We build hydraulic swing beam shears, and our customers change sheet thickness several times a shift. We need a blade gap adjuster with a handwheel on the side frame, so that the operator can set the gap without tools.

1. Volume is 500 a year. We are a heavy machine builder with our own machine shop. There is no money for casting patterns, and fitters have hand tools and one press.
2. Works cost is at most €900 each, without the frame plate.
3. The shear cuts sheet up to 8 mm. The gap must go from zero to 10% of that, in marked steps of 0.1 mm or finer, and follow the reading within 0.03 mm.
4. The operator must read any setting without counting turns, and can't run past either end.
5. No hand may need more than 100 N, to set or to secure. The beam weighs 20 kN and hangs on two pivots.
6. The setting must hold in a full cut, with 100 kN on this pivot. The beam swings a few degrees at each cut, thousands of times a day.
7. The side frame is 60 mm thick. The beam's pivot axis lies 102 mm above its lower edge. The beam's eye is 150 mm H7, 50 mm wide, and starts 35 mm inside the frame.
8. A cross shaft repeats the motion at the far side. Its coupling is bored 20 mm for a 6 × 6 key to DIN 6885. It may run 200 to 270 mm from the pivot.
9. The frame section that carries the adjuster must fit within 600 × 550 mm. Nothing may stand out more than 190 mm, or reach more than 115 mm inside. The handles must turn within a 420 mm circle, with 40 mm round the hands.
10. The drive must be out of the operator's reach.
11. Expect oil, scale and dust. Weekly greasing must be possible from outside.
12. Nothing that a fitter lifts into the frame by hand may exceed 15 kg.

# The design

**A gap of 0.80 mm from one turn of the hand**

Ten percent of 8 mm sheet is 0.80 mm, so that is the range. Thin sheet needs finer marks than the brief's 0.1 mm, as 1 mm sheet wants 0.05 to 0.10, so I mark every 0.05 mm. That makes 17 ticks. Spaced at 20° they fill 320°, which keeps the scale inside one turn.

The blade moves with the beam, so I move the beam's pivot. An eccentric sleeve on a fixed pin does this with few parts and a direct load path. A slide with a wedge would need guides that carry 100 kN and still move by hundredths.

The effort comes from the beam's weight on the two pins. With a 70 mm pin and a greased friction of 0.15, the drag is 20,000 N × (0.15 × 35 + 0.40) mm = 113 N·m, where 0.40 mm is the weight's own lever at the ends of travel. Handles fixed directly to the eccentric, with the hands 185 mm from the axis, would need 305 N each. A 40:1 worm would make the effort trivial, but 40° at the eccentric would take 4.4 turns, and the operator would have to count them.

One pair of spur gears at 8:1 fits between these. The 320° become 40° at the eccentric, and 0.40 / sin 20° gives an offset of 1.17 mm. I stand the offset upright at mid travel, so the sideways motion is nearly even: it leaves a straight line by about 0.003 mm. A larger offset would need less swing, but 4 mm over a 35 mm radius is 0.11, more than the 0.10 to which greased friction may fall, and the cut could turn the eccentric back. At 1.17 mm the ratio is 0.033, so it locks itself.

I size the drive for 220 N·m at the eccentrics, about twice the drag. The middle of each grip stands 164 mm from the axis, so this takes 220 / 8 / 0.328 = 84 N a hand before losses. A 5:1 pair would take 134 N.

**Gears that stay behind the frame**

Module 3 with 18 and 144 teeth gives centres of 243 mm, within the range allowed for the cross shaft. Eighteen teeth also avoid undercut. A full wheel would be 438 mm across. It would hang 117 mm below the frame's edge, in reach, and weigh about 21 kg. Only 40° of it is used, so I keep a sector of 21 teeth. Its flanks meet two 16 mm pins in the frame, which are the end stops.

Pushing at the grip tips with 100 N a hand against a stop gives 37 N·m at the shaft, taken as 38. That is 1.4 kN at the pinion's teeth and 1.8 kN on the stop pin. The pinion and sector are C45, hobbed and then hardened at the teeth. The sector's blank is laser-cut from plate. A register centres it on the eccentric, and three M8 screws and an 8 mm dowel carry the torque.

**The pivot carries the cut**

The beam swings at every cut, but the gap changes only a few times a shift, so I separate the two motions. With a plain bush in the beam's eye, a friction of 0.1 at a 50 mm radius would pull the eccentric round with 500 N·m, while the pin would hold it with 350. The rest would hammer the gears at each cut. A sealed spherical roller bearing, 100 × 150 × 50, fits the given eye and removes that drag. It also follows the pin's slope under load. The eccentric slides on the pin only during setting.

The load acts 60 mm inside the frame. A second plate beyond the eye would have 30 mm for clearance, plate and screws, and would have to be carried round the swinging beam. I therefore cantilever the pin. At its step to 70 mm the lever is 41 mm: 4.1 kN·m over 33,700 mm³ is 122 MPa. The pin is 42CrMo4, upset to form its flange, toughened, and ground on both seats in one holding. About the middle of the frame the load makes 9 kN·m. The pin is tight in its 90 mm bore, and eight M12 screws of grade 10.9 keep the flange shut to an estimated 12 kN·m.

The eccentric is ductile iron, turned from hollow bar because patterns are ruled out. Grease reaches its bore from a nipple in the pin's outer face.

**Holding the shaft without moving it**

Friction at the pin should hold the setting. If it were absent, the cut and this side's share of the beam would leave 110 kN × 1.17 mm / 8 = 16 N·m at the shaft. An M10 screw with a brass pad, turned by 100 N on a short lever, gets 6 N·m and presses with about 6 kN when greased. On the 25 mm journal that holds 2 × 0.1 × 6 kN × 12.5 mm = 15 N·m, which is too little. On a 95 mm drum it holds 57 N·m. The drum runs in the housing's bore, so it also serves as the shaft's front bearing and locates it endwise. A bronze bush next to the pinion is the other bearing.

The lock's axis is 23 mm from the frame, so its lever can't make a full turn. I hinge it in the screw's head, and it flips over for each further half turn. It may come tight pointing straight out, where it reaches about 90 mm from the frame. Flat handles would strike it. The rods therefore lean outward by 25°. That alone would pass it with about 8 mm, and pinch a finger left on the lever, so hub and shaft are 20 mm longer below the rods: 8 + 20 × cos 25° = 26 mm, where a finger needs 25. At 35° the grips would break the 190 mm limit.

**Handles and dial**

The rods are 15 mm 42CrMo4, pressed into the hub. The weakest section is the 6.2 mm relief behind the grip's thread: 100 N at the grip's tip, 50 mm away, gives 214 MPa. The grips are phenolic, pressed round brass inserts in one small tool. The dial is aluminium with engraved lines, and figures 4 mm high at every 0.1 mm, as bare lines would have to be counted from zero. Its three rivets are unevenly spaced, so it goes on one way only. The cost aim rules out a motor with a readout, and favours bar and plate blanks. Bearing, screws, keys, dowels, rivets and nipple are bought.

**Order of assembly**

Stop pins and bush are pressed into the frame, then the pivot pin is drawn in and screwed. Bearing, eccentric and sector go on the pin as one group, with the keeper plate behind. On the shear this group comes in the beam, and the pin follows. The drum is keyed to the shaft, and both enter from outside. Housing and dial go over them, then the hub with its handles. The pinion is meshed with the sector on its first stop and the index at zero. The lock goes in last.

**Check against the brief**

- Volume: suits turned, hobbed and plate-cut parts; no casting patterns. Parts are pressed, drawn in on studs, screwed or staked with a punch, which suits hand tools and one press.
- Cost: not costed, so the €900 isn't shown; parts and hours have to be priced before release. Bar and plate blanks, one gear pair, a plain dial and catalogue parts serve it.
- Range and steps: met, 0 to 0.80 mm by 0.05.
- Following the reading: missed in a cut that lifts the beam, where play can take more than the 0.03 mm, as below. The geometry takes 0.003 mm and backlash about 0.001; the whole chain is to be tested.
- One turn, with end stops: met, 320°. Figures from 0.0 to 0.8 stand at every second mark, so any setting is read without counting.
- Hand force: to be tested. With losses, I estimate 64 N a grip at a friction of 0.17, and 95 N at 0.24, so a neglected pivot uses up the margin. At the full 220 N·m, losses above 16% would take it past 100 N, and these estimates already hold 24% and more. So it has to be shown before release that weekly greasing keeps the pivot's friction under 0.24. For the lock, 100 N gives 57 N·m greased, and an estimated 32 to 48 with a dry thread, against 16.
- Full cut: missed, as play lets the gap open, as below. The eccentric can't turn back, at 0.033 against a friction of 0.10. The pin sees 122 MPa before the notch at its 3 mm fillet; its fatigue life and the bearing's are to be worked out and tested.
- Eye, frame and coupling: met, except that the beam's pivot axis lies 0.8 mm too high. The bearing, 150 mm across and 50 wide, starts 4 + 19 + 12 = 35 mm inside the 60 mm frame, but the eccentric lifts its axis to 102.8 mm above the lower edge, not 102. Pivot and shaft must both be bored 0.8 mm lower in the frame. The coupling gets a 20 mm seat with a 6 × 6 key. The cross shaft runs 243 mm from the pivot, within 200 to 270.
- Space: met. The section is 530 × 480 mm, the grips stand out 188 mm, the keeper's screws reach 103 mm inside, and the handles sweep 379 mm. Grips clear the resting lever by about 85 mm.
- Out of reach: met, the sector stays behind the plate throughout its swing.
- Greasing: met for the pivot pin, missed for bearing, bush and teeth. The sealed bearing is greased through the beam's eye, and the drum through the lock screw's hole. The eye lies inside, so a hose must feed it from a nipple on the frame's outer face, and drilled holes the bush and teeth; their run has to be worked out.
- Oil, scale and dust: to be tested. Only the roller bearing is sealed; until the holes above feed them, teeth and bush are greased once, at assembly.
- Lifting: met. Sector, eccentric and bearing together are about 10 kg, the pin about 9. With its frame section the whole is 143 kg.

One weak spot remains under load. A cut that lifts the beam takes up the play of pin and bearing, which opens the gap by an estimated 0.028 mm, or 0.047 at the worst tolerances. The pin's bending adds to that, so a trial cut stays part of setting. Each eccentric must be honed to its own pin with less play, and the pin made thicker; how much keeps the gap within 0.03 mm has to be worked out, as a thicker pin drags more on the grips.

**A gap that opens, grease that can't get in and a pivot 0.8 mm too high: still to be solved**

The closer, thicker pivot, the grease feed to bearing, bush and teeth, and the lower bores are not in the model that follows yet. All three hold up its release.

design.py (build123d, millimetres) builds the pieces and their assembly, and ends with product, the parts list, where each made piece names the folder of its shop programs. Its other words: bodies: what moves as one, the first standing still; joins: how the copies of a body hold; joints: a tree, each at 0 in the pose drawn; after: joints that move first; holds_by: the pair that keeps a setting, or hand, or load; stops: copies that meet at the end of a range; couples: gears, screws, belts and cables; order: each copy with the way it comes from, and how far; show: about six seconds of the product at work; stands: false if it is held, hung or bolted down; mounted: what a wall, door or bench holds; part_of: the larger machine; yearly: how many are made in a year; spec: the ratings, loads, sizes and flows of such a product; tolerances: datums, sizes and fits that matter, by piece.

FILE: design.py
"""Blade gap adjuster of a swing beam shear.

The handles turn a pinion, which swings a sector and its eccentric about the beam's pivot pin.
The eccentric shifts the beam's roller bearing, and with it the upper blade. A brass-tipped screw locks a drum on the shaft.
"""
from math import acos, asin, atan2, cos, degrees, hypot, pi, radians, sin, tan

from build123d import *


# Fits, threads and keys
RUN, SLIP, END_PLAY = 0.06, 0.01, 0.3
TIGHT, DRIVE = 0.06, 0.04  # press fits: the bronze bush, solid seats
JOURNAL_PLAY = 0.1  # pressing the bush in takes about half of it
DOWEL_TIGHT, DOWEL_PLAY, REAMING = 0.02, 0.05, 0.3  # dowel reamers under and over size, and their stock
EDGE, LEAD = 0.5, 1  # chamfers: broken edge, lead-in
PITCH = {5: 0.8, 6: 1, 8: 1.25, 10: 1.5, 12: 1.75}  # ISO metric coarse
CORE = {5: 4.2, 6: 5, 8: 6.8, 10: 8.5, 12: 10.2}
SCREW, SCREW_L, FLANGE_SCREW_L, SCREW_HOLE, SCREW_TAP, SCREWS = 8, 20, 40, 9, 18, 3
CBORE_D, CBORE_DEPTH = 15, 9
KEY_W, KEY_L, KEYSEAT, KEYWAY, KEY_TIGHT = 6, 22, 3.5, 2.8, 0.03  # DIN 6885 A, keyseats P9

# Side frame: only the part that carries the two axes; beam, blades, cross shaft and far side are left out
FRAME_W, FRAME_H, FRAME_T = 530, 480, 60
AXIS_X, AXIS_H = 300, 330  # the dial's centre from the lower left corner

# Housing, bush and dial
FLANGE_D, FLANGE_T, BOLT_CIRCLE, BOLT_START = 140, 35, 118, 30
SPIGOT_D, SPIGOT_L, SPIGOT_DEPTH = 102, 3, 4
BUSH_D, BUSH_L = 30, 25
DIAL_D, DIAL_T, DIAL_BORE = 97, 1.5, 40
RING_D, TICK_L, LINE_W, LINE_DEPTH = 75, 4, 1, 0.48  # 90 degree vee lines
TICKS, TICK_STEP, GAP_PER_TICK = 17, 20, 0.05
SETTING = 2 * TICK_STEP
TRAVEL = (TICKS - 1) * TICK_STEP
FIGURE_R, FIGURE_W, FIGURE_PITCH, FIGURE_LINE, FIGURE_DEPTH = 43.3, 1.8, 3.8, 0.5, 0.25  # 0.0 to 0.8, at every second line
STROKES = {"a": (0, 1, 0), "b": (0.5, 0.5, 90), "c": (0.5, -0.5, 90), "d": (0, -1, 0),
           "e": (-0.5, -0.5, 90), "f": (-0.5, 0.5, 90), "g": (0, 0, 0)}  # place in figure widths, and turn
DIGITS = ("abcdef", "bc", "abdeg", "abcdg", "bcfg", "acdfg", "acdefg", "abc", "abcdefg")  # the strokes of 0 to 8
RIVET_D, RIVET_L, RIVET_HOLE = 2.5, 6, 2.8
RIVET_R, RIVET_ANGLES = 41, (60, 200, 300)  # unevenly spaced: the dial goes on one way only

# Hub and handles
HUB_D, HUB_TOP_D = 65, 50
HUB_L, HUB_SEAT_L, ROD_LEAN = 75, 48, 25  # the rods pass a finger's room over the lock lever wherever it stands
WASHER_D, WASHER_T, WASHER_HOLE, RECESS_D, RECESS_DEPTH = 27, 3, 5.5, 28, 2
CENTRE_SCREW, CENTRE_SCREW_L, CENTRE_TAP = 5, 40, 14
HANDLE_ANGLE, INDEX_ANGLE, INDEX_L = -30, 80, 25  # the index is measured from a rod
ROD_D, ROD_L = 15, 130
ROD_Z, ROD_SEAT, SPOT_D = 53, 26, 16  # the rods' axes meet at ROD_Z; their seats lie ROD_SEAT further
SHANK_D, SHANK_L = 14, 18  # the rod's plain end, pressed into the hub
GRIP_STUD, STUD_L, RELIEF_D, RELIEF_W = 8, 14, 6.2, 2
GRIP_D, GRIP_NECK_D, GRIP_L, GRIP_TAPER_L, GRIP_DOME, DRAFT = 24, 18, 50, 20, 2.5, 1
INSERT_D, INSERT_L, GRIP_CORE_D, GRIP_CORE_L = 12, 16, 6.5, 42

# Lock
LOCK_Z = 23  # its axis from the frame: a finger's room behind the lever
RELEASE = 90  # a quarter turn frees the drum
BITE = 0.03  # locked, pad and drum give so much
LOCK_SCREW, LOCK_THREAD_L = 10, 18
NECK_D, NECK_L, HEAD_D, HEAD_L, SLOT_W, SLOT_DEPTH = 8, 10, 21, 20, 6.6, 16
PIN_D, PIN_L, PIN_DROP, PIN_SINK, DIMPLE_D, DIMPLE_DEPTH = 5, 20, 5, 7, 3.5, 1
LEVER_T, LEVER_REACH, LEVER_HEEL, LEVER_TIP_W, LEVER_CORNER = 6, 68, 5, 13, 1.5
LEVER_ABOVE, LEVER_BELOW, LEVER_HOLE = 6.5, 8.5, 5.2  # edges from the pin
PAD_D, PAD_T, STEM_D, STEM_L, STEM_DEPTH = 8, 4, 4, 5, 6
DRUM_D, DRUM_W, DRUM_BOSS_D, DRUM_L = 95, 24, 38, 42  # holds about 60 N m at 100 N on the lever; a cut leaves 16 at most

# Control shaft and gears
JOURNAL_D, SEAT_D, STUB_L = 25, 20, 36
MODULE, PRESSURE_ANGLE, ROOT_FILLET, BACKLASH = 3, 20, 1.4, 0.12  # backlash of each gear
PINION_TEETH, WHEEL_TEETH, SECTOR_TEETH = 18, 144, 21
PINION_W, PINION_L, BOSS_D, SET_SCREW, SET_SCREW_L, SET_SCREW_Z = 24, 38, 42, 6, 8, 7
SECTOR_T, SECTOR_HUB_D, SECTOR_BORE, SECTOR_FILLET = 19, 150, 95, 30
CLAMP_RADII = (100, 180)  # holes that screw the sector down for boring
PINION_GAP, SECTOR_GAP = 2, 4  # from the frame's inner face
STOP_D, STOP_L, STOP_DEPTH, STOP_R = 16, 50, 25, 170

# Pivot
PIVOT_LEAN = 20  # the line of centres from upright
PIVOT_FLANGE_D, PIVOT_FLANGE_T = 150, 25
PIVOT_SEAT_D, PIVOT_D, PIVOT_PLAY, PIVOT_FILLET = 90, 70, 0.03, 3
PIVOT_SCREW, PIVOT_SCREW_L, PIVOT_SCREWS, PIVOT_CIRCLE = 12, 35, 8, 114  # grade 10.9 at 120 N m: the flange stays shut to 12 kN m
PIVOT_HOLE, PIVOT_CBORE_D, PIVOT_CBORE_DEPTH, PIVOT_TAP = 13.5, 20, 13, 27
BEARING_BORE, BEARING_D, BEARING_W, BEARING_EDGE, RACE_D = 100, 150, 50, 1.5, 116  # ISO 15, size 24020
BEARING_TIGHT = 0.02  # a light seat, between k5 and m5: the ring's own bore lies up to 0.02 under size
BEARING_PLAY = 0.01  # what the press fit leaves of its C2 clearance
REGISTER_L, COLLAR_D, COLLAR_T, ABUTMENT_D, ABUTMENT_L, RUN_OUT_D = 4, 136, 10, 108, 2, 75  # steps of the eccentric
COLLAR_CIRCLE, COLLAR_SCREWS, COLLAR_DOWEL = 120, (60, 180, 300), 120  # angles from the offset
DOWEL_D, DOWEL_L = 8, 28
KEEPER_D, KEEPER_T, KEEPER_CIRCLE = 110, 10, 42
NIPPLE, NIPPLE_L, NIPPLE_TAP, GREASE_D, GREASE_GROOVE_W, GREASE_GROOVE_D = 6, 5.5, 8, 4, 6, PIVOT_D - 2

# Worked out
RATIO = WHEEL_TEETH / PINION_TEETH
CENTRES = MODULE * (PINION_TEETH + WHEEL_TEETH) / 2
SWING = TRAVEL / RATIO
GAP = (TICKS - 1) * GAP_PER_TICK  # from the first stop, at which the lower blade is set just clear
OFFSET = round(GAP / 2 / sin(radians(SWING / 2)), 2)  # upright at mid travel
SECTOR_ANGLE = 360 * SECTOR_TEETH / WHEEL_TEETH
STOP_ANGLE = (SECTOR_ANGLE + SWING) / 2 + degrees(asin(STOP_D / 2 / STOP_R))
HUB_Z = DRUM_L - SPIGOT_DEPTH  # heights over the frame's outer face
DRUM_Z = HUB_Z - DRUM_L / 2
DRUM_ROOM = DRUM_Z + DRUM_W / 2 + END_PLAY
JOURNAL_Z = -FRAME_T - PINION_GAP
PINION_Z = JOURNAL_Z - PINION_L
SHAFT_FRONT, SHAFT_BACK = HUB_Z + HUB_SEAT_L, PINION_Z - STUB_L
KEY_Z = (HUB_Z + HUB_SEAT_L / 2, DRUM_Z, PINION_Z + KEY_L / 2, PINION_Z - STUB_L / 2)  # hub, drum, pinion, cross shaft coupling
ECCENTRIC_Z = -FRAME_T - SECTOR_GAP - SECTOR_T
STAND_OFF = COLLAR_T + ABUTMENT_L  # of the beam's eye from the sector
ECCENTRIC_L = STAND_OFF + BEARING_W
PIVOT_STEP, PIVOT_END = ECCENTRIC_Z + REGISTER_L, ECCENTRIC_Z - ECCENTRIC_L - END_PLAY
PIVOT_CHAMFER = PIVOT_FILLET + EDGE
GREASE_Z = ECCENTRIC_Z - ECCENTRIC_L / 2
GREASE_DEPTH = PIVOT_FLANGE_T - GREASE_Z + GREASE_D
HUB_SLOPE = degrees(atan2((HUB_D - HUB_TOP_D) / 2, HUB_L))
LOCK_L = LOCK_THREAD_L + NECK_L + HEAD_L
LOCK_TAP = (FLANGE_D - DRUM_D) / 2


def polar(radius, *angles):
    return [Vector(radius, 0).rotate(Axis.Z, angle) for angle in angles]


def bolt_circle(diameter):
    return polar(diameter / 2, *range(BOLT_START, 360, 360 // SCREWS))


PIVOT = polar(CENTRES, 270 - PIVOT_LEAN)[0]
STOPS = [PIVOT + p for p in polar(STOP_R, 90 - PIVOT_LEAN - STOP_ANGLE, 90 - PIVOT_LEAN + STOP_ANGLE)]
BOLTS = bolt_circle(BOLT_CIRCLE)
PIVOT_BOLTS = polar(PIVOT_CIRCLE / 2, *[(n + 0.5) * 360 / PIVOT_SCREWS for n in range(PIVOT_SCREWS)])
JACK_HOLES = polar(PIVOT_CIRCLE / 2, 0, 180)
KEEPER_BOLTS = bolt_circle(KEEPER_CIRCLE)
SECTOR_BOLTS = polar(COLLAR_CIRCLE / 2, *COLLAR_SCREWS)
DOWEL = polar(COLLAR_CIRCLE / 2, COLLAR_DOWEL)[0]
CLAMP_HOLES = [polar(radius, -PIVOT_LEAN)[0] for radius in CLAMP_RADII]
RIVETS = polar(RIVET_R, *RIVET_ANGLES)
FIGURES = polar(FIGURE_R, *range(90, 89 - TRAVEL, -2 * TICK_STEP))
LOCK_MOUTH = Pos(0, FLANGE_D / 2, LOCK_Z) * Rot(X=-90)
INDEX_FOOT = Rot(Z=INDEX_ANGLE) * Pos(X=HUB_D / 2) * Rot(Y=90 - HUB_SLOPE)
ROD_SEATS = [Rot(Z=turn) * Pos(Z=ROD_Z) * Rot(Y=90 - ROD_LEAN) * Pos(Z=ROD_SEAT) for turn in (0, 180)]


def half_section(*corners):
    """Sketch of a turned piece; a corner is (diameter, z) or (diameter, z, chamfer)."""
    with BuildSketch(Plane.XZ) as half:
        Polygon(*[(d / 2, z) for d, z, *_ in corners], align=None)
        for d, z, size in (corner for corner in corners if len(corner) == 3):
            chamfer(half.vertices().sort_by_distance((d / 2, z))[0], size)
    return half.sketch


def blind_hole(d, depth, core, core_depth):
    """A tapped or reamed hole under z = 0, with the drilled hole and its point beyond."""
    point = core / 2 / tan(radians(70))
    with BuildPart() as hole:
        revolve(half_section((0, 0), (0, -core_depth - point), (core, -core_depth), (core, -depth), (d, -depth), (d, 0)))
    return hole.part


def tapped_hole(d, depth):
    return blind_hole(d, depth, CORE[d], depth + 3 * PITCH[d])


def tooth_gap(teeth):
    """The room between two involute teeth, about +x."""
    pitch_r = MODULE * teeth / 2
    base_r, root_r, out_r = pitch_r * cos(radians(PRESSURE_ANGLE)), pitch_r - 1.25 * MODULE, pitch_r + 1.25 * MODULE
    start_r = max(base_r, root_r)

    def involute(r):
        return tan(acos(base_r / r)) - acos(base_r / r)

    half = (pi * MODULE / 2 + BACKLASH) / 2 / pitch_r - involute(pitch_r)
    radii = [start_r + (out_r - start_r) * (i / 6) ** 2 for i in range(7)]
    if root_r < base_r:
        radii = [root_r, base_r] + radii[3:]
    flank = [polar(r, degrees(half + involute(max(r, base_r))))[0] for r in radii]
    with BuildSketch() as gap:
        with BuildLine():
            mirror(Spline(*flank), Plane.XZ)
            for end in (flank[0], flank[-1]):
                Line(end, (end.X, -end.Y))
        make_face()
        fillet(gap.vertices().group_by(Axis.X)[0], ROOT_FILLET)
    return gap.sketch


def make_side_frame():
    with BuildPart() as frame:
        with Locations((-AXIS_X, -AXIS_H, -FRAME_T)):
            Box(FRAME_W, FRAME_H, FRAME_T, align=Align.MIN)
        CounterBoreHole(BUSH_D / 2, SPIGOT_D / 2, SPIGOT_DEPTH)
        with Locations(BOLTS):
            add(tapped_hole(SCREW, SCREW_TAP), mode=Mode.SUBTRACT)
        with Locations(PIVOT):
            CounterSinkHole(PIVOT_SEAT_D / 2, PIVOT_SEAT_D / 2 + PIVOT_CHAMFER, counter_sink_angle=90)
            with Locations(PIVOT_BOLTS):
                add(tapped_hole(PIVOT_SCREW, PIVOT_TAP), mode=Mode.SUBTRACT)
        with Locations((0, 0, -FRAME_T)), Locations(STOPS), Locations(Rot(X=180)):
            Hole((STOP_D - DOWEL_TIGHT) / 2, STOP_DEPTH)
    return frame.part


def make_housing():
    """The lock drum runs in its greased bore."""
    spigot = SPIGOT_D - RUN
    with BuildPart() as housing:
        revolve(half_section((DRUM_D, DRUM_ROOM), (DRUM_D, -SPIGOT_L, EDGE), (spigot, -SPIGOT_L, EDGE), (spigot, 0), (FLANGE_D, 0, EDGE),
                             (FLANGE_D, FLANGE_T, LEAD), (DIAL_BORE, FLANGE_T, EDGE), (DIAL_BORE, DRUM_ROOM)))
        with Locations((0, 0, FLANGE_T)):
            with Locations(BOLTS):
                CounterBoreHole(SCREW_HOLE / 2, CBORE_D / 2, CBORE_DEPTH)
            with Locations(RIVETS):
                Hole(RIVET_D / 2)
        with Locations(LOCK_MOUTH):
            Hole(LOCK_SCREW / 2, FLANGE_D / 2)
    return housing.part


def make_shaft_bush():
    seat = BUSH_D + TIGHT
    with BuildPart() as bush:
        revolve(half_section((JOURNAL_D, 0, EDGE), (seat, 0, EDGE), (seat, BUSH_L, EDGE), (JOURNAL_D, BUSH_L, EDGE)))
    return bush.part


def make_dial():
    with BuildPart() as dial:
        with BuildSketch():
            Circle(DIAL_D / 2)
            Circle(DIAL_BORE / 2, mode=Mode.SUBTRACT)
            with Locations(RIVETS):
                Circle(RIVET_HOLE / 2, mode=Mode.SUBTRACT)
        extrude(amount=DIAL_T)
        revolve(half_section((RING_D - LINE_W, DIAL_T), (RING_D, DIAL_T - LINE_W / 2), (RING_D + LINE_W, DIAL_T)), mode=Mode.SUBTRACT)
        with BuildSketch(Plane.XY.offset(DIAL_T)):
            with PolarLocations((RING_D - TICK_L) / 2, TICKS, 90, -TRAVEL, endpoint=True):
                SlotCenterToCenter(TICK_L, LINE_W)
        extrude(amount=-LINE_DEPTH, taper=45, mode=Mode.SUBTRACT)
        strokes = [Pos(p + Vector(side * FIGURE_PITCH / 2 + x * FIGURE_W, y * FIGURE_W)) * Rot(Z=turn)
                   for tenths, p in enumerate(FIGURES) for side, digit in ((-1, 0), (1, tenths))
                   for x, y, turn in [STROKES[s] for s in DIGITS[digit]]]
        with BuildSketch(Plane.XY.offset(DIAL_T)):
            with Locations(strokes):
                Rectangle(FIGURE_W + FIGURE_LINE, FIGURE_LINE)
            with Locations([p - Vector(0, FIGURE_W) for p in FIGURES]):
                Rectangle(FIGURE_LINE, FIGURE_LINE)
        extrude(amount=-FIGURE_DEPTH, mode=Mode.SUBTRACT)
    return dial.part


def make_control_shaft():
    """Its inner end takes the coupling of the shear's cross shaft: 20 mm, key DIN 6885 A."""
    # The centre holes in its ends are not drawn
    seat, journal = SEAT_D - SLIP, JOURNAL_D - JOURNAL_PLAY
    with BuildPart() as shaft:
        revolve(half_section((0, SHAFT_BACK), (seat, SHAFT_BACK, LEAD), (seat, JOURNAL_Z), (journal, JOURNAL_Z, EDGE),
                             (journal, -SPIGOT_DEPTH, EDGE), (seat, -SPIGOT_DEPTH), (seat, SHAFT_FRONT, LEAD), (0, SHAFT_FRONT)))
        with BuildSketch(Plane.XZ.offset(KEYSEAT - SEAT_D / 2)):
            with Locations([(0, z) for z in KEY_Z]):
                SlotOverall(KEY_L, KEY_W - KEY_TIGHT, rotation=90)
        extrude(amount=-KEY_W, mode=Mode.SUBTRACT)
        with Locations((0, 0, SHAFT_FRONT)):
            add(tapped_hole(CENTRE_SCREW, CENTRE_TAP), mode=Mode.SUBTRACT)
    return shaft.part


def keyed_bore():
    with BuildSketch() as bore:
        Circle(SEAT_D / 2)
        Rectangle(KEY_W, SEAT_D / 2 + KEYWAY, align=(Align.CENTER, Align.MIN))
    return bore.sketch


def make_lock_drum():
    """The shaft's front journal, held endwise between frame and housing. The lock pinches it between the pad and the housing's bore."""
    rim = DRUM_D - RUN
    with BuildPart() as drum:
        revolve(half_section((SEAT_D, 0), (rim, 0), (rim, DRUM_W / 2, LEAD), (DRUM_BOSS_D, DRUM_W / 2),
                             (DRUM_BOSS_D, DRUM_L / 2, EDGE), (SEAT_D, DRUM_L / 2, EDGE)))
        extrude(keyed_bore(), DRUM_L, mode=Mode.SUBTRACT)
        mirror(about=Plane.XY)
    return drum.part


def make_hub():
    floor = HUB_L - RECESS_DEPTH
    with BuildPart() as hub:
        revolve(half_section((SEAT_D, 0, EDGE), (HUB_D, 0, EDGE), (HUB_TOP_D, HUB_L, EDGE), (RECESS_D, HUB_L),
                             (RECESS_D, floor), (SEAT_D, floor)))
        extrude(keyed_bore(), HUB_L, mode=Mode.SUBTRACT)
        with Locations(ROD_SEATS):
            Cylinder(SPOT_D / 2, SPOT_D, align=(Align.CENTER, Align.CENTER, Align.MIN), mode=Mode.SUBTRACT)
            Hole(SHANK_D / 2, ROD_SEAT)
        with BuildSketch(INDEX_FOOT):
            SlotCenterToCenter(2 * INDEX_L, LINE_W)
        extrude(amount=-LINE_DEPTH, taper=45, mode=Mode.SUBTRACT)
    return hub.part


def make_end_washer():
    with BuildPart() as washer:
        revolve(half_section((WASHER_HOLE, 0), (WASHER_D, 0, EDGE), (WASHER_D, WASHER_T, EDGE), (WASHER_HOLE, WASHER_T)))
    return washer.part


def make_handle_rod():
    shank, start, tip = SHANK_D + DRIVE, ROD_L + RELIEF_W, ROD_L + STUD_L
    with BuildPart() as rod:
        revolve(half_section((0, -SHANK_L), (shank, -SHANK_L, LEAD), (shank, 0), (ROD_D, 0), (ROD_D, ROD_L), (RELIEF_D, ROD_L),
                             (RELIEF_D, start), (GRIP_STUD, start), (GRIP_STUD, tip, LEAD), (0, tip)))
    return rod.part


def make_grip():
    rim_z, slope = GRIP_L - GRIP_DOME, tan(radians(DRAFT))
    waist_r = GRIP_D / 2 - (rim_z - GRIP_TAPER_L) * slope
    core_r = GRIP_CORE_D / 2 - (GRIP_CORE_L - INSERT_L) * slope
    with BuildPart() as grip:
        with BuildSketch(Plane.XZ):
            with BuildLine():
                Polyline((0, GRIP_L), (0, GRIP_CORE_L), (core_r, GRIP_CORE_L), (GRIP_CORE_D / 2, INSERT_L),
                         (INSERT_D / 2, INSERT_L), (INSERT_D / 2, 0), (GRIP_NECK_D / 2, 0), (waist_r, GRIP_TAPER_L),
                         (GRIP_D / 2, rim_z))
                TangentArc((0, GRIP_L), (GRIP_D / 2, rim_z), tangent=(1, 0))
            make_face()
        revolve()
    return grip.part


def make_grip_insert():
    # The outside is diamond knurled, and drawn plain
    with BuildPart() as insert:
        revolve(half_section((GRIP_STUD, 0), (INSERT_D, 0), (INSERT_D, INSERT_L), (GRIP_STUD, INSERT_L)))
    return insert.part


def make_lock_screw():
    head_z = LOCK_L - HEAD_L
    with BuildPart() as screw:
        revolve(half_section((0, 0), (LOCK_SCREW, 0, LEAD), (LOCK_SCREW, LOCK_THREAD_L), (NECK_D, LOCK_THREAD_L), (NECK_D, head_z),
                             (HEAD_D, head_z, EDGE), (HEAD_D, LOCK_L, EDGE), (0, LOCK_L)))
        add(blind_hole(STEM_D, STEM_DEPTH, STEM_D - REAMING, STEM_DEPTH + 1), rotation=(180, 0, 0), mode=Mode.SUBTRACT)
        with Locations((0, 0, LOCK_L)):
            Box(2 * HEAD_D, SLOT_W, 2 * SLOT_DEPTH, mode=Mode.SUBTRACT)
        with Locations([Pos(0, side * HEAD_D / 2, LOCK_L - PIN_DROP) * Rot(X=-90 * side) for side in (-1, 1)]):
            CounterSinkHole(PIN_D / 2, PIN_SINK / 2, counter_sink_angle=90)
    return screw.part


def make_lever_pin():
    """As set: a punch spreads each end into its countersink."""
    shank, end, throat = PIN_D - RUN, PIN_L / 2, (HEAD_D - PIN_SINK + PIN_D) / 2
    with BuildPart() as pin:
        revolve(half_section((0, 0), (shank, 0), (shank, throat), (PIN_D + 2 * (end - throat), end), (DIMPLE_D, end),
                             (0, end - DIMPLE_DEPTH)))
        mirror(about=Plane.XY)
    return pin.part


def make_lock_lever():
    with BuildPart() as lever:
        with BuildSketch() as blank:
            Polygon((LEVER_HEEL, -LEVER_BELOW), (LEVER_HEEL, LEVER_ABOVE), (-LEVER_REACH, LEVER_TIP_W - LEVER_BELOW),
                    (-LEVER_REACH, -LEVER_BELOW), align=None)
            fillet(blank.vertices(), LEVER_CORNER)
        extrude(amount=LEVER_T)
        Hole(LEVER_HOLE / 2)
    return lever.part


def make_lock_pad():
    """The lock screw's flat brass tip: pressed in by its stem, it turns, lifts and comes out with the screw."""
    stem = STEM_D + DOWEL_TIGHT
    with BuildPart() as pad:
        revolve(half_section((0, -PAD_T), (PAD_D, -PAD_T, EDGE), (PAD_D, 0), (stem, 0), (stem, STEM_L, EDGE), (0, STEM_L)))
    return pad.part


def make_pinion():
    tip_d, boss_l = MODULE * (PINION_TEETH + 2), PINION_L - PINION_W
    gap = tooth_gap(PINION_TEETH)
    with BuildPart() as pinion:
        revolve(half_section((SEAT_D, 0, EDGE), (BOSS_D, 0, LEAD), (BOSS_D, boss_l), (tip_d, boss_l, LEAD),
                             (tip_d, PINION_L, LEAD), (SEAT_D, PINION_L, EDGE)))
        extrude(keyed_bore(), PINION_L, mode=Mode.SUBTRACT)
        with BuildSketch():
            with PolarLocations(0, PINION_TEETH):
                add(gap)
        extrude(amount=PINION_L, mode=Mode.SUBTRACT)
        with Locations(Pos(0, BOSS_D / 2, SET_SCREW_Z) * Rot(X=-90)):
            Hole(SET_SCREW / 2, BOSS_D / 2)
    return pinion.part


def sector_blank(bore=SECTOR_BORE):
    """The sector before its teeth are cut; +x is the way of the eccentric's offset."""
    tip_r = MODULE * (WHEEL_TEETH + 2) / 2
    first, middle, last = polar(tip_r, -PIVOT_LEAN - SECTOR_ANGLE / 2, -PIVOT_LEAN, -PIVOT_LEAN + SECTOR_ANGLE / 2)
    with BuildSketch() as blank:
        with BuildLine():
            Polyline(last, (0, 0), first)
            ThreePointArc(first, middle, last)
        make_face()
        Circle(SECTOR_HUB_D / 2)
        fillet([v for v in blank.vertices() if 0 < v.X < SECTOR_HUB_D / 2], SECTOR_FILLET)
        Circle(bore / 2, mode=Mode.SUBTRACT)
    return blank.sketch


def make_sector_gear():
    gap = tooth_gap(WHEEL_TEETH)
    with BuildPart() as sector:
        extrude(sector_blank(), SECTOR_T)
        with BuildSketch():
            with PolarLocations(0, SECTOR_TEETH + 1, -PIVOT_LEAN - SECTOR_ANGLE / 2, SECTOR_ANGLE, endpoint=True):
                add(gap)
        extrude(amount=SECTOR_T, mode=Mode.SUBTRACT)
        with Locations((0, 0, SECTOR_T)), Locations(SECTOR_BOLTS):
            CounterBoreHole(SCREW_HOLE / 2, CBORE_D / 2, CBORE_DEPTH)
        with Locations(DOWEL):
            Hole((DOWEL_D + DOWEL_PLAY) / 2)
        with Locations(CLAMP_HOLES):
            Hole(SCREW_HOLE / 2)
    return sector.part


def make_eccentric():
    """The register that centres the sector runs true to the bore; the bearing's seat and abutment are offset."""
    register, seat, floor = SECTOR_BORE - RUN, BEARING_BORE + BEARING_TIGHT, LEAD - ECCENTRIC_L
    with BuildPart() as eccentric:
        revolve(half_section((0, REGISTER_L), (register, REGISTER_L, EDGE), (register, 0), (COLLAR_D, 0, EDGE),
                             (COLLAR_D, -COLLAR_T), (0, -COLLAR_T)))
        revolve(Pos(X=OFFSET) * half_section((0, -COLLAR_T), (ABUTMENT_D, -COLLAR_T), (ABUTMENT_D, -STAND_OFF), (seat, -STAND_OFF),
                                             (seat, -ECCENTRIC_L, LEAD), (RUN_OUT_D, -ECCENTRIC_L), (RUN_OUT_D, floor), (0, floor)),
                Axis((OFFSET, 0, 0), (0, 0, 1)))
        with Locations((0, 0, REGISTER_L)):
            CounterSinkHole(PIVOT_D / 2, PIVOT_D / 2 + PIVOT_CHAMFER, counter_sink_angle=90)
        with Locations(SECTOR_BOLTS):
            Hole(SCREW / 2)
        with Locations(DOWEL):
            Hole((DOWEL_D - DOWEL_TIGHT) / 2)
    return eccentric.part


def make_pivot_pin():
    """Tight in the frame and clamped by its flange. Two screws in the jacking threads draw it out; it is greased from outside."""
    seat, journal = PIVOT_SEAT_D + DRIVE, PIVOT_D - PIVOT_PLAY
    low, high = GREASE_Z - GREASE_GROOVE_W / 2, GREASE_Z + GREASE_GROOVE_W / 2
    with BuildPart() as pin:
        revolve(half_section((0, PIVOT_END), (journal, PIVOT_END, LEAD), (journal, PIVOT_STEP), (seat, PIVOT_STEP, LEAD), (seat, 0),
                             (PIVOT_FLANGE_D, 0, EDGE), (PIVOT_FLANGE_D, PIVOT_FLANGE_T, LEAD), (0, PIVOT_FLANGE_T)))
        fillet([pin.edges().sort_by_distance((0, d / 2, z))[0] for d, z in ((journal, PIVOT_STEP), (seat, 0))], PIVOT_FILLET)
        revolve(half_section((GREASE_GROOVE_D, low), (PIVOT_D, low), (PIVOT_D, high), (GREASE_GROOVE_D, high)), mode=Mode.SUBTRACT)
        with Locations((0, 0, PIVOT_FLANGE_T)):
            add(blind_hole(NIPPLE, NIPPLE_TAP, CORE[NIPPLE], GREASE_DEPTH), mode=Mode.SUBTRACT)
            for places, d in ((PIVOT_BOLTS, PIVOT_HOLE), (JACK_HOLES, PIVOT_SCREW)):
                with Locations(places):
                    CounterBoreHole(d / 2, PIVOT_CBORE_D / 2, PIVOT_CBORE_DEPTH)
        with Locations((0, 0, PIVOT_END)), Locations(KEEPER_BOLTS):
            add(tapped_hole(SCREW, SCREW_TAP), rotation=(180, 0, 0), mode=Mode.SUBTRACT)
        with Locations(Pos(0, PIVOT_D / 2, GREASE_Z) * Rot(X=-90)):
            Hole(GREASE_D / 2, PIVOT_D / 2)
    return pin.part


def make_keeper_plate():
    with BuildPart() as keeper:
        with BuildSketch():
            Circle(KEEPER_D / 2)
        extrude(amount=KEEPER_T)
        with Locations(KEEPER_BOLTS):
            Hole(SCREW_HOLE / 2)
    return keeper.part


# Bought parts at their standards' sizes, without the rivet's grooves, the stop pin's air flat and the nipple's ball
def make_cap_screw(d, length):
    head, socket = {8: (13, 6), 12: (18, 10)}[d]
    with BuildPart() as screw:
        revolve(half_section((0, -length), (d, -length, 0.6), (d, 0), (head, 0), (head, d, d / 10), (0, d)))
        with BuildSketch(Plane.XY.offset(d)):
            RegularPolygon(socket / 2, 6, major_radius=False)
        extrude(amount=-0.55 * d, mode=Mode.SUBTRACT)
    return screw.part


# The bearing's rollers, seals and greasing groove are not drawn
def make_bearing_inner_ring():
    with BuildPart() as ring:
        revolve(half_section((BEARING_BORE, 0, BEARING_EDGE), (RACE_D, 0), (RACE_D, BEARING_W), (BEARING_BORE, BEARING_W, BEARING_EDGE)))
    return ring.part


def make_bearing_outer_ring():
    """It sits in the beam's eye, and is greased through it. The rollers align themselves, and take the beam's side thrust too."""
    race = RACE_D + BEARING_PLAY
    with BuildPart() as ring:
        revolve(half_section((race, 0), (BEARING_D, 0, BEARING_EDGE), (BEARING_D, BEARING_W, BEARING_EDGE), (race, BEARING_W)))
    return ring.part


def make_centre_screw():
    with BuildPart() as screw:
        revolve(half_section((0, -CENTRE_SCREW_L), (CENTRE_SCREW, -CENTRE_SCREW_L, 0.6), (CENTRE_SCREW, 0), (9.5, 0), (9.5, 3.7), (0, 3.7)))
        fillet(screw.edges().sort_by(Axis.Z)[-1], 2)
        with BuildSketch(Plane.XY.offset(3.7)):
            Rectangle(4.8, 1.1)
            Rectangle(1.1, 4.8)
        extrude(amount=-2.2, mode=Mode.SUBTRACT)
    return screw.part


def make_set_screw():
    with BuildPart() as screw:
        revolve(half_section((0, -SET_SCREW_L), (SET_SCREW, -SET_SCREW_L, 0.6), (SET_SCREW, 0), (0, 0)))
        with BuildSketch():
            RegularPolygon(1.5, 6, major_radius=False)
        extrude(amount=-3, mode=Mode.SUBTRACT)
    return screw.part


def make_key():
    with BuildPart() as key:
        with BuildSketch(Plane.XZ):
            SlotOverall(KEY_L, KEY_W, rotation=90)
        extrude(amount=-KEY_W)
    return key.part


def make_dowel(d, length):
    with BuildPart() as dowel:
        revolve(half_section((0, 0), (d, 0, d / 10), (d, length, d / 10), (0, length)))
    return dowel.part


def make_stop_pin():
    with BuildPart() as pin:
        add(make_dowel(STOP_D, STOP_L))
        add(tapped_hole(SCREW, SCREW_TAP), rotation=(180, 0, 0), mode=Mode.SUBTRACT)
    return pin.part


def make_drive_rivet():
    with BuildPart() as rivet:
        revolve(half_section((0, -RIVET_L), (RIVET_D, -RIVET_L, 0.3), (RIVET_D, 0), (4.6, 0), (4.6, 1.8), (0, 1.8)))
        fillet(rivet.edges().sort_by(Axis.Z)[-1], 1.7)
    return rivet.part


def make_grease_nipple():
    with BuildPart() as nipple:
        with BuildSketch():
            RegularPolygon(3.5, 6, major_radius=False)
        extrude(amount=3)
        revolve(half_section((0, -NIPPLE_L), (NIPPLE, -NIPPLE_L, 0.5), (NIPPLE, 3), (4.5, 3), (4.5, 5), (6.5, 7), (4, 10), (0, 10)))
        Hole(1)
    return nipple.part


def droop(edge):
    """How far the lever hangs when an edge, so far from its pin, lies on the slot's floor."""
    floor = SLOT_DEPTH - PIN_DROP
    return degrees(acos(edge / hypot(HEAD_D / 2, floor)) - atan2(HEAD_D / 2, floor))


# Places: z runs out of the frame's outer face
TAPER = (LEVER_ABOVE + LEVER_BELOW - LEVER_TIP_W) / (LEVER_REACH + LEVER_HEEL)
FLIP = 180 + droop(LEVER_BELOW) + droop(LEVER_ABOVE - TAPER * LEVER_HEEL) + degrees(TAPER)
LEVER_TIP = Vector(-LEVER_REACH, LEVER_TIP_W - LEVER_BELOW - LEVER_CORNER).rotate(Axis.Z, droop(LEVER_BELOW))
LOCK_SWING = 180 + degrees(asin((LOCK_Z - LEVER_T / 2) / -LEVER_TIP.X))  # until the tip meets the frame
at_dial = Pos(Z=AXIS_H) * Rot(X=90)
at_shaft = at_dial * Rot(Z=HANDLE_ANGLE)
at_hub = at_shaft * Pos(Z=HUB_Z)
at_washer = at_hub * Pos(Z=HUB_L - RECESS_DEPTH)
at_grips = [at_hub * seat * Pos(Z=ROD_L) for seat in ROD_SEATS]
at_pivot = at_dial * Pos(PIVOT)
at_sector = at_pivot * Pos(Z=ECCENTRIC_Z) * Rot(Z=90 + (SETTING - TRAVEL / 2) / RATIO)
at_beam = at_sector * Pos(OFFSET, 0, -ECCENTRIC_L)
at_keeper = at_pivot * Pos(Z=PIVOT_END - KEEPER_T)
# The lock is not fitted or clocked: it may come tight at any swing, as the lever flips over for each further half turn
at_lock = Pos(0, -LOCK_Z, AXIS_H + (DRUM_D - RUN) / 2 + PAD_T - BITE)
at_pin = at_lock * Pos(Z=LOCK_L - PIN_DROP) * Rot(X=90)

if __name__ == "__main__":
    rod, grip, insert = make_handle_rod(), make_grip(), make_grip_insert()
    key, rivet, stop_pin = make_key(), make_drive_rivet(), make_stop_pin()
    cap_screw, flange_screw = make_cap_screw(SCREW, SCREW_L), make_cap_screw(SCREW, FLANGE_SCREW_L)
    pivot_screw = make_cap_screw(PIVOT_SCREW, PIVOT_SCREW_L)
    key_floor = SEAT_D / 2 - KEYSEAT
    assembly = Compound(children=[
        at_dial * make_side_frame(),  # Side frame-1
        at_dial * make_housing(),  # Housing-1
        at_dial * Pos(Z=-FRAME_T) * make_shaft_bush(),  # Shaft bush-1
        *[at_dial * Pos(p) * Pos(Z=FLANGE_T - CBORE_DEPTH) * flange_screw for p in BOLTS],  # Flange screw, thread lock
        at_dial * Pos(Z=FLANGE_T) * make_dial(),  # Dial-1
        *[at_dial * Pos(p) * Pos(Z=FLANGE_T + DIAL_T) * rivet for p in RIVETS],  # Drive rivet
        at_shaft * make_control_shaft(),  # Control shaft-1
        *[at_shaft * Pos(0, key_floor, z) * key for z in KEY_Z],  # Key
        at_shaft * Pos(Z=DRUM_Z) * make_lock_drum(),  # Lock drum-1
        at_hub * make_hub(),  # Hub-1
        at_washer * make_end_washer(),  # End washer-1
        at_washer * Pos(Z=WASHER_T) * make_centre_screw(),  # Centre screw, thread lock-1
        *[at_hub * seat * rod for seat in ROD_SEATS],  # Handle rod
        *[place * insert for place in at_grips],  # Grip insert
        *[place * grip for place in at_grips],  # Grip
        at_shaft * Pos(Z=PINION_Z) * make_pinion(),  # Pinion-1
        at_shaft * Pos(0, key_floor + KEY_W + SET_SCREW_L, PINION_Z + SET_SCREW_Z) * Rot(X=-90) * make_set_screw(),  # Set screw, thread lock-1
        at_lock * make_lock_pad(),  # Lock pad-1
        at_lock * make_lock_screw(),  # Lock screw-1
        at_pin * make_lever_pin(),  # Lever pin-1
        at_pin * Pos(Z=-LEVER_T / 2) * Rot(Z=droop(LEVER_BELOW)) * make_lock_lever(),  # Lock lever-1
        at_pivot * make_pivot_pin(),  # Pivot pin-1
        *[at_pivot * Pos(p) * Pos(Z=PIVOT_FLANGE_T - PIVOT_CBORE_DEPTH) * pivot_screw for p in PIVOT_BOLTS],  # Pivot screw, thread lock
        at_sector * make_sector_gear(),  # Sector gear-1
        at_sector * make_eccentric(),  # Eccentric-1
        *[at_sector * Pos(p) * Pos(Z=SECTOR_T - CBORE_DEPTH) * cap_screw for p in SECTOR_BOLTS],  # Sector screw, thread lock
        at_sector * Pos(DOWEL) * Pos(Z=-COLLAR_T) * make_dowel(DOWEL_D, DOWEL_L),  # Dowel-1
        at_beam * make_bearing_inner_ring(),  # Bearing inner ring-1
        at_beam * make_bearing_outer_ring(),  # Bearing outer ring-1
        at_keeper * make_keeper_plate(),  # Keeper plate-1
        *[at_keeper * Pos(p) * Rot(X=180) * cap_screw for p in KEEPER_BOLTS],  # Keeper screw, thread lock
        at_pivot * Pos(Z=PIVOT_FLANGE_T) * make_grease_nipple(),  # Grease nipple-1
        *[at_dial * Pos(p) * Pos(Z=STOP_DEPTH - FRAME_T - STOP_L) * stop_pin for p in STOPS],  # Stop pin
    ])

OUT, IN, UP, DOWN = (0, -1, 0), (0, 1, 0), (0, 0, 1), (0, 0, -1)
PAINT = "#b4b3a2 paint"


def made(name, material, finish, **more):
    return {name: {"folder": name.lower().replace(" ", "_"), "material": material, "finish": finish, **more}}


def thread(male, d, start, length):
    return {"male": male, "d": d, "pitch": PITCH[d], "from": start.position, "to": (start * Pos(Z=length)).position}


def copies(name, count):
    return [f"{name}-{n + 1}" for n in range(count)]


def put(names, side, travel):
    return {"put": names, "from": side, "travel": travel}


def fit(d, z, size, x=0):
    """The band of a diameter, on its size as drawn."""
    return {"at": (x, -d / 2, z), "size": size}


def thrust_face(d, z):
    """A face that sets an end play."""
    return {"at": (0, -d / 2, z), "place": 0.05}


product = {
    "name": "Shear blade gap adjuster handwheel",
    "yearly": 500,
    "part_of": "hydraulic swing beam shear",
    "stands": False,
    "mounted": ["Side frame-1"],
    "pieces": {
        **made("Side frame", "structural steel S355", PAINT),
        **made("Housing", "steel C45", "zinc steel", threads=[thread(False, LOCK_SCREW, LOCK_MOUTH, -LOCK_TAP)]),
        **made("Shaft bush", "bronze CuSn12", "bronze"),
        **made("Dial", "aluminium 5052-H32", "white paint"),
        **made("Control shaft", "steel C45", "steel"),
        **made("Lock drum", "ductile iron", "cast iron"),
        **made("Hub", "steel C45", "zinc steel"),
        **made("End washer", "steel C45", "zinc steel"),
        # The grips are screwed home with thread lock
        **made("Handle rod", "alloy steel 42CrMo4", "chrome", threads=[thread(True, GRIP_STUD, Pos(Z=ROD_L), STUD_L)]),
        **made("Grip", "bakelite", "black plastic"),
        **made("Grip insert", "brass C360", "brass", threads=[thread(False, GRIP_STUD, Pos(), INSERT_L)]),
        **made("Lock screw", "alloy steel 42CrMo4", "zinc steel", threads=[thread(True, LOCK_SCREW, Pos(), LOCK_THREAD_L)]),
        **made("Lock lever", "mild steel S235", "zinc steel"),
        **made("Lever pin", "mild steel S235", "zinc steel", set=True),
        **made("Lock pad", "brass C360", "brass"),
        **made("Pinion", "steel C45", "zinc steel"),
        **made("Sector gear", "steel C45", "zinc steel"),
        **made("Eccentric", "ductile iron", "cast iron"),
        **made("Pivot pin", "alloy steel 42CrMo4", PAINT),
        **made("Keeper plate", "mild steel S235", "zinc steel"),
        **{f"Bearing {ring} ring": {"bought": f"sealed spherical roller bearing 24020-2RS C2, {BEARING_BORE} x {BEARING_D} x {BEARING_W}",
                                    "material": "bearing steel 100Cr6", "finish": "steel", "grams": grams}
           for ring, grams in (("inner", 1000), ("outer", 2200))},
        **{f"{use} screw, thread lock": {"bought": f"ISO4762 M{d}x{length}", "finish": "zinc steel"} for use, d, length in (
            ("Flange", SCREW, FLANGE_SCREW_L), ("Pivot", PIVOT_SCREW, PIVOT_SCREW_L), ("Sector", SCREW, SCREW_L), ("Keeper", SCREW, SCREW_L))},
        "Centre screw, thread lock": {"bought": f"ISO7045 M{CENTRE_SCREW}x{CENTRE_SCREW_L}", "finish": "zinc steel"},
        "Set screw, thread lock": {"bought": f"ISO4026 M{SET_SCREW}x{SET_SCREW_L}"},
        "Dowel": {"bought": f"ISO2338 {DOWEL_D}x{DOWEL_L}"},
        "Stop pin": {"bought": f"pull-out dowel pin with air flat ISO 8735 {STOP_D} x {STOP_L}", "material": "steel", "finish": "steel"},
        "Key": {"bought": f"parallel key DIN 6885 A {KEY_W} x {KEY_W} x {KEY_L}", "material": "steel C45", "finish": "steel"},
        "Drive rivet": {"bought": f"round-head grooved pin ISO 8746 {RIVET_D} x {RIVET_L}", "material": "steel", "finish": "zinc steel"},
        "Grease nipple": {"bought": f"grease nipple DIN 71412 A M{NIPPLE}", "material": "steel", "finish": "zinc steel",
                          "threads": [thread(True, NIPPLE, Pos(), -NIPPLE_L)]},
    },
    "bodies": {
        "frame": ["Side frame-1"],
        "handwheel": ["Control shaft-1", "Hub-1", "End washer-1", "Centre screw, thread lock-1", "Pinion-1", "Set screw, thread lock-1",
                      "Lock drum-1", *copies("Key", len(KEY_Z)), *copies("Handle rod", 2), *copies("Grip insert", 2), *copies("Grip", 2)],
        "sector": ["Sector gear-1", "Eccentric-1", *copies("Sector screw, thread lock", SCREWS), "Dowel-1", "Bearing inner ring-1"],
        "beam": ["Bearing outer ring-1"],
        "lock": ["Lock screw-1", "Lock pad-1", "Lever pin-1"],
        "lever": ["Lock lever-1"],
    },
    "joins": [
        *[[name, "Housing-1", "press"] for name in copies("Drive rivet", 3)],
        *[[name, "Side frame-1", "press"] for name in ("Shaft bush-1", "Pivot pin-1", *copies("Stop pin", 2))],
        *[[name, "Eccentric-1", "press"] for name in ("Dowel-1", "Bearing inner ring-1")],
        *[[name, "Hub-1", "press"] for name in copies("Handle rod", 2)],
        *[[name, "Control shaft-1", "press"] for name in copies("Key", len(KEY_Z))],
        ["Lock pad-1", "Lock screw-1", "press"],
        *[[f"Grip-{n}", f"Grip insert-{n}", "overmould"] for n in (1, 2)],
        ["Lever pin-1", "Lock screw-1", "stake"],
    ],
    "joints": [
        {"name": "gap", "type": "hinge", "on": "frame", "moves": "handwheel", "at": at_dial.position, "axis": IN,
         "range": [-SETTING, TRAVEL - SETTING], "after": {"lock": RELEASE}, "holds_by": ["Lock pad-1", "Lock drum-1"]},
        {"name": "eccentric", "type": "hinge", "on": "frame", "moves": "sector", "at": at_sector.position, "axis": OUT,
         "range": [-SETTING / RATIO, (TRAVEL - SETTING) / RATIO], "after": {"lock": RELEASE}},
        # The outer ring is fast in the beam, which swings it only a few degrees at each cut
        {"name": "beam", "type": "hinge", "on": "sector", "moves": "beam", "at": at_beam.position, "axis": IN},
        # One swing of the lever; flipped over it tightens further, and held upright it screws right out
        {"name": "lock", "type": "screw", "on": "frame", "moves": "lock", "at": at_lock.position, "axis": UP,
         "pitch": PITCH[LOCK_SCREW], "range": [0, LOCK_SWING]},
        {"name": "flip", "type": "hinge", "on": "lock", "moves": "lever", "at": at_pin.position,
         "axis": -at_pin.z_axis.direction, "range": [0, FLIP], "holds_by": "hand"},
    ],
    "couples": [{"follows": "eccentric", "drive": "gap", "ratio": 1 / RATIO, "between": ["Sector gear-1", "Pinion-1"]}],
    "stops": [
        {"joint": "gap", "at": -SETTING, "between": ["Sector gear-1", "Stop pin-1"]},
        {"joint": "gap", "at": TRAVEL - SETTING, "between": ["Sector gear-1", "Stop pin-2"]},
        {"joint": "lock", "at": 0, "between": ["Lock pad-1", "Lock drum-1"]},
        {"joint": "lock", "at": LOCK_SWING, "between": ["Lock lever-1", "Side frame-1"]},
        *[{"joint": "flip", "at": end, "between": ["Lock lever-1", "Lock screw-1"]} for end in (0, FLIP)],
    ],
    "order": [
        {"put": ["Side frame-1"]},
        put(copies("Stop pin", 2), IN, 40),
        put(["Shaft bush-1"], IN, 40),
        put(["Pivot pin-1"], OUT, 160),  # drawn in on studs
        put(copies("Pivot screw, thread lock", PIVOT_SCREWS), OUT, 50),
        put(["Grease nipple-1"], OUT, 20),
        {"group": "sector", "steps": [{"put": ["Eccentric-1"]}, put(["Bearing inner ring-1", "Bearing outer ring-1"], IN, 60),
                                      put(["Dowel-1"], OUT, 20), put(["Sector gear-1"], OUT, 30),
                                      put(copies("Sector screw, thread lock", SCREWS), OUT, 40)]},
        put(["@sector"], IN, 100),  # on the shear it comes in the beam, and the pin goes in after it
        put(["Keeper plate-1"], IN, 20),
        put(copies("Keeper screw, thread lock", SCREWS), IN, 40),
        {"group": "shaft", "steps": [{"put": ["Control shaft-1"]}, put(["Key-1", "Key-2"], at_shaft.y_axis.direction, 10),
                                     put(["Lock drum-1"], OUT, 100)]},
        put(["@shaft"], OUT, 150),
        {"group": "housing", "steps": [{"put": ["Housing-1"]}, put(["Dial-1"], OUT, 10), put(copies("Drive rivet", 3), OUT, 10)]},
        put(["@housing"], OUT, 100),
        put(copies("Flange screw, thread lock", SCREWS), OUT, 50),
        {"group": "handles", "steps": [{"put": ["Hub-1"]}, *[step for n, place in enumerate(at_grips, 1) for step in (
            put([f"Handle rod-{n}"], place.z_axis.direction, 30),
            # The grip comes moulded round its insert
            {"group": f"grip {n}", "steps": [{"put": [f"Grip insert-{n}"]}, put([f"Grip-{n}"], place.z_axis.direction, 30)]},
            put([f"@grip {n}"], place.z_axis.direction, 30))]]},
        put(["@handles"], OUT, 60),
        put(["End washer-1"], OUT, 10),
        put(["Centre screw, thread lock-1"], OUT, 50),
        put(["Key-3", "Key-4"], at_shaft.y_axis.direction, 10),
        put(["Pinion-1"], IN, 90),  # meshed with the sector on its first stop and the index at 0
        put(["Set screw, thread lock-1"], at_shaft.y_axis.direction, 20),
        {"group": "lock", "steps": [{"put": ["Lock screw-1"]}, put(["Lock pad-1"], DOWN, 10), put(["Lock lever-1"], UP, 30),
                                    put(["Lever pin-1"], at_pin.z_axis.direction, 30)]},
        put(["@lock"], UP, 40),  # screwed in with the lever held upright
    ],
    "show": [
        {"move": {"lock": RELEASE}, "seconds": 1},
        {"move": {"gap": -SETTING}, "seconds": 0.7},
        {"move": {"gap": TRAVEL - SETTING}, "seconds": 2.3},
        {"move": {"gap": TRAVEL / 2 - SETTING}, "seconds": 1.3},
        {"move": {"lock": 0}, "seconds": 1},
    ],
    "tolerances": {
        "Side frame": {"features": [fit(BUSH_D, -FRAME_T / 2, "H7"), thrust_face(DRUM_BOSS_D, -SPIGOT_DEPTH),
                                    *[{"at": (p.X, p.Y, STOP_DEPTH / 2 - FRAME_T), "size": "H6"} for p in (PIVOT, *STOPS)]]},
        "Shaft bush": {"features": [fit(BUSH_D + TIGHT, BUSH_L / 2, "h6")]},
        "Housing": {"features": [fit(DRUM_D, DRUM_Z, "H7"), thrust_face(RING_D, DRUM_ROOM)]},
        "Lock drum": {"features": [fit(DRUM_D - RUN, 0, "h7"),
                                   *[thrust_face(d, side * w / 2) for d, w in ((RING_D, DRUM_W), (BUSH_D, DRUM_L)) for side in (-1, 1)]]},
        "Control shaft": {"features": [fit(SEAT_D - SLIP, z, "js5") for z in (HUB_Z, PINION_Z)]},
        "Lock pad": {"features": [fit(STEM_D + DOWEL_TIGHT, STEM_L / 2, "js7")]},
        "Handle rod": {"features": [fit(SHANK_D + DRIVE, -SHANK_L / 2, "h6")]},
        "Pivot pin": {"features": [fit(PIVOT_SEAT_D + DRIVE, -FRAME_T / 2, "h5"), fit(PIVOT_D - PIVOT_PLAY, ECCENTRIC_Z - STAND_OFF, "h5"),
                                   thrust_face((PIVOT_D + PIVOT_SEAT_D) / 2, PIVOT_STEP), thrust_face(0, PIVOT_END)]},
        "Eccentric": {"features": [fit(PIVOT_D, -ECCENTRIC_L / 2, "H6"), fit(BEARING_BORE + BEARING_TIGHT, -ECCENTRIC_L / 2, "h5", OFFSET),
                                   thrust_face(PIVOT_SEAT_D, REGISTER_L), thrust_face(PIVOT_SEAT_D, -ECCENTRIC_L)]},
        "Sector gear": {"features": [fit(SECTOR_BORE, SECTOR_T / 2, "H9")]},
    },
    "spec": {
        "size": [FRAME_W, 350, FRAME_H],
        "grams": 143000,
        "mates": [["Control shaft-1", f"keyed shaft {SEAT_D}", (0, -PINION_Z, AXIS_H), IN]],
        # A torque, in N mm: 220 N m at the eccentrics is twice what their pins drag under a beam of 20 kN
        "work": [{"drive": "gap", "by": "hand", "out": "eccentric", "travel": SWING, "newtons": 220000}],
        "loads": [{"joint": "gap", "newton_metres": 38},  # both hands, against a stop
                  {"joint": "lock", "newtons": 100},
                  {"on": "Bearing outer ring-1", "newtons": 100000, "way": (-0.8, 0, 0.6)}],  # 8 mm plate, cut at this end
    },
}
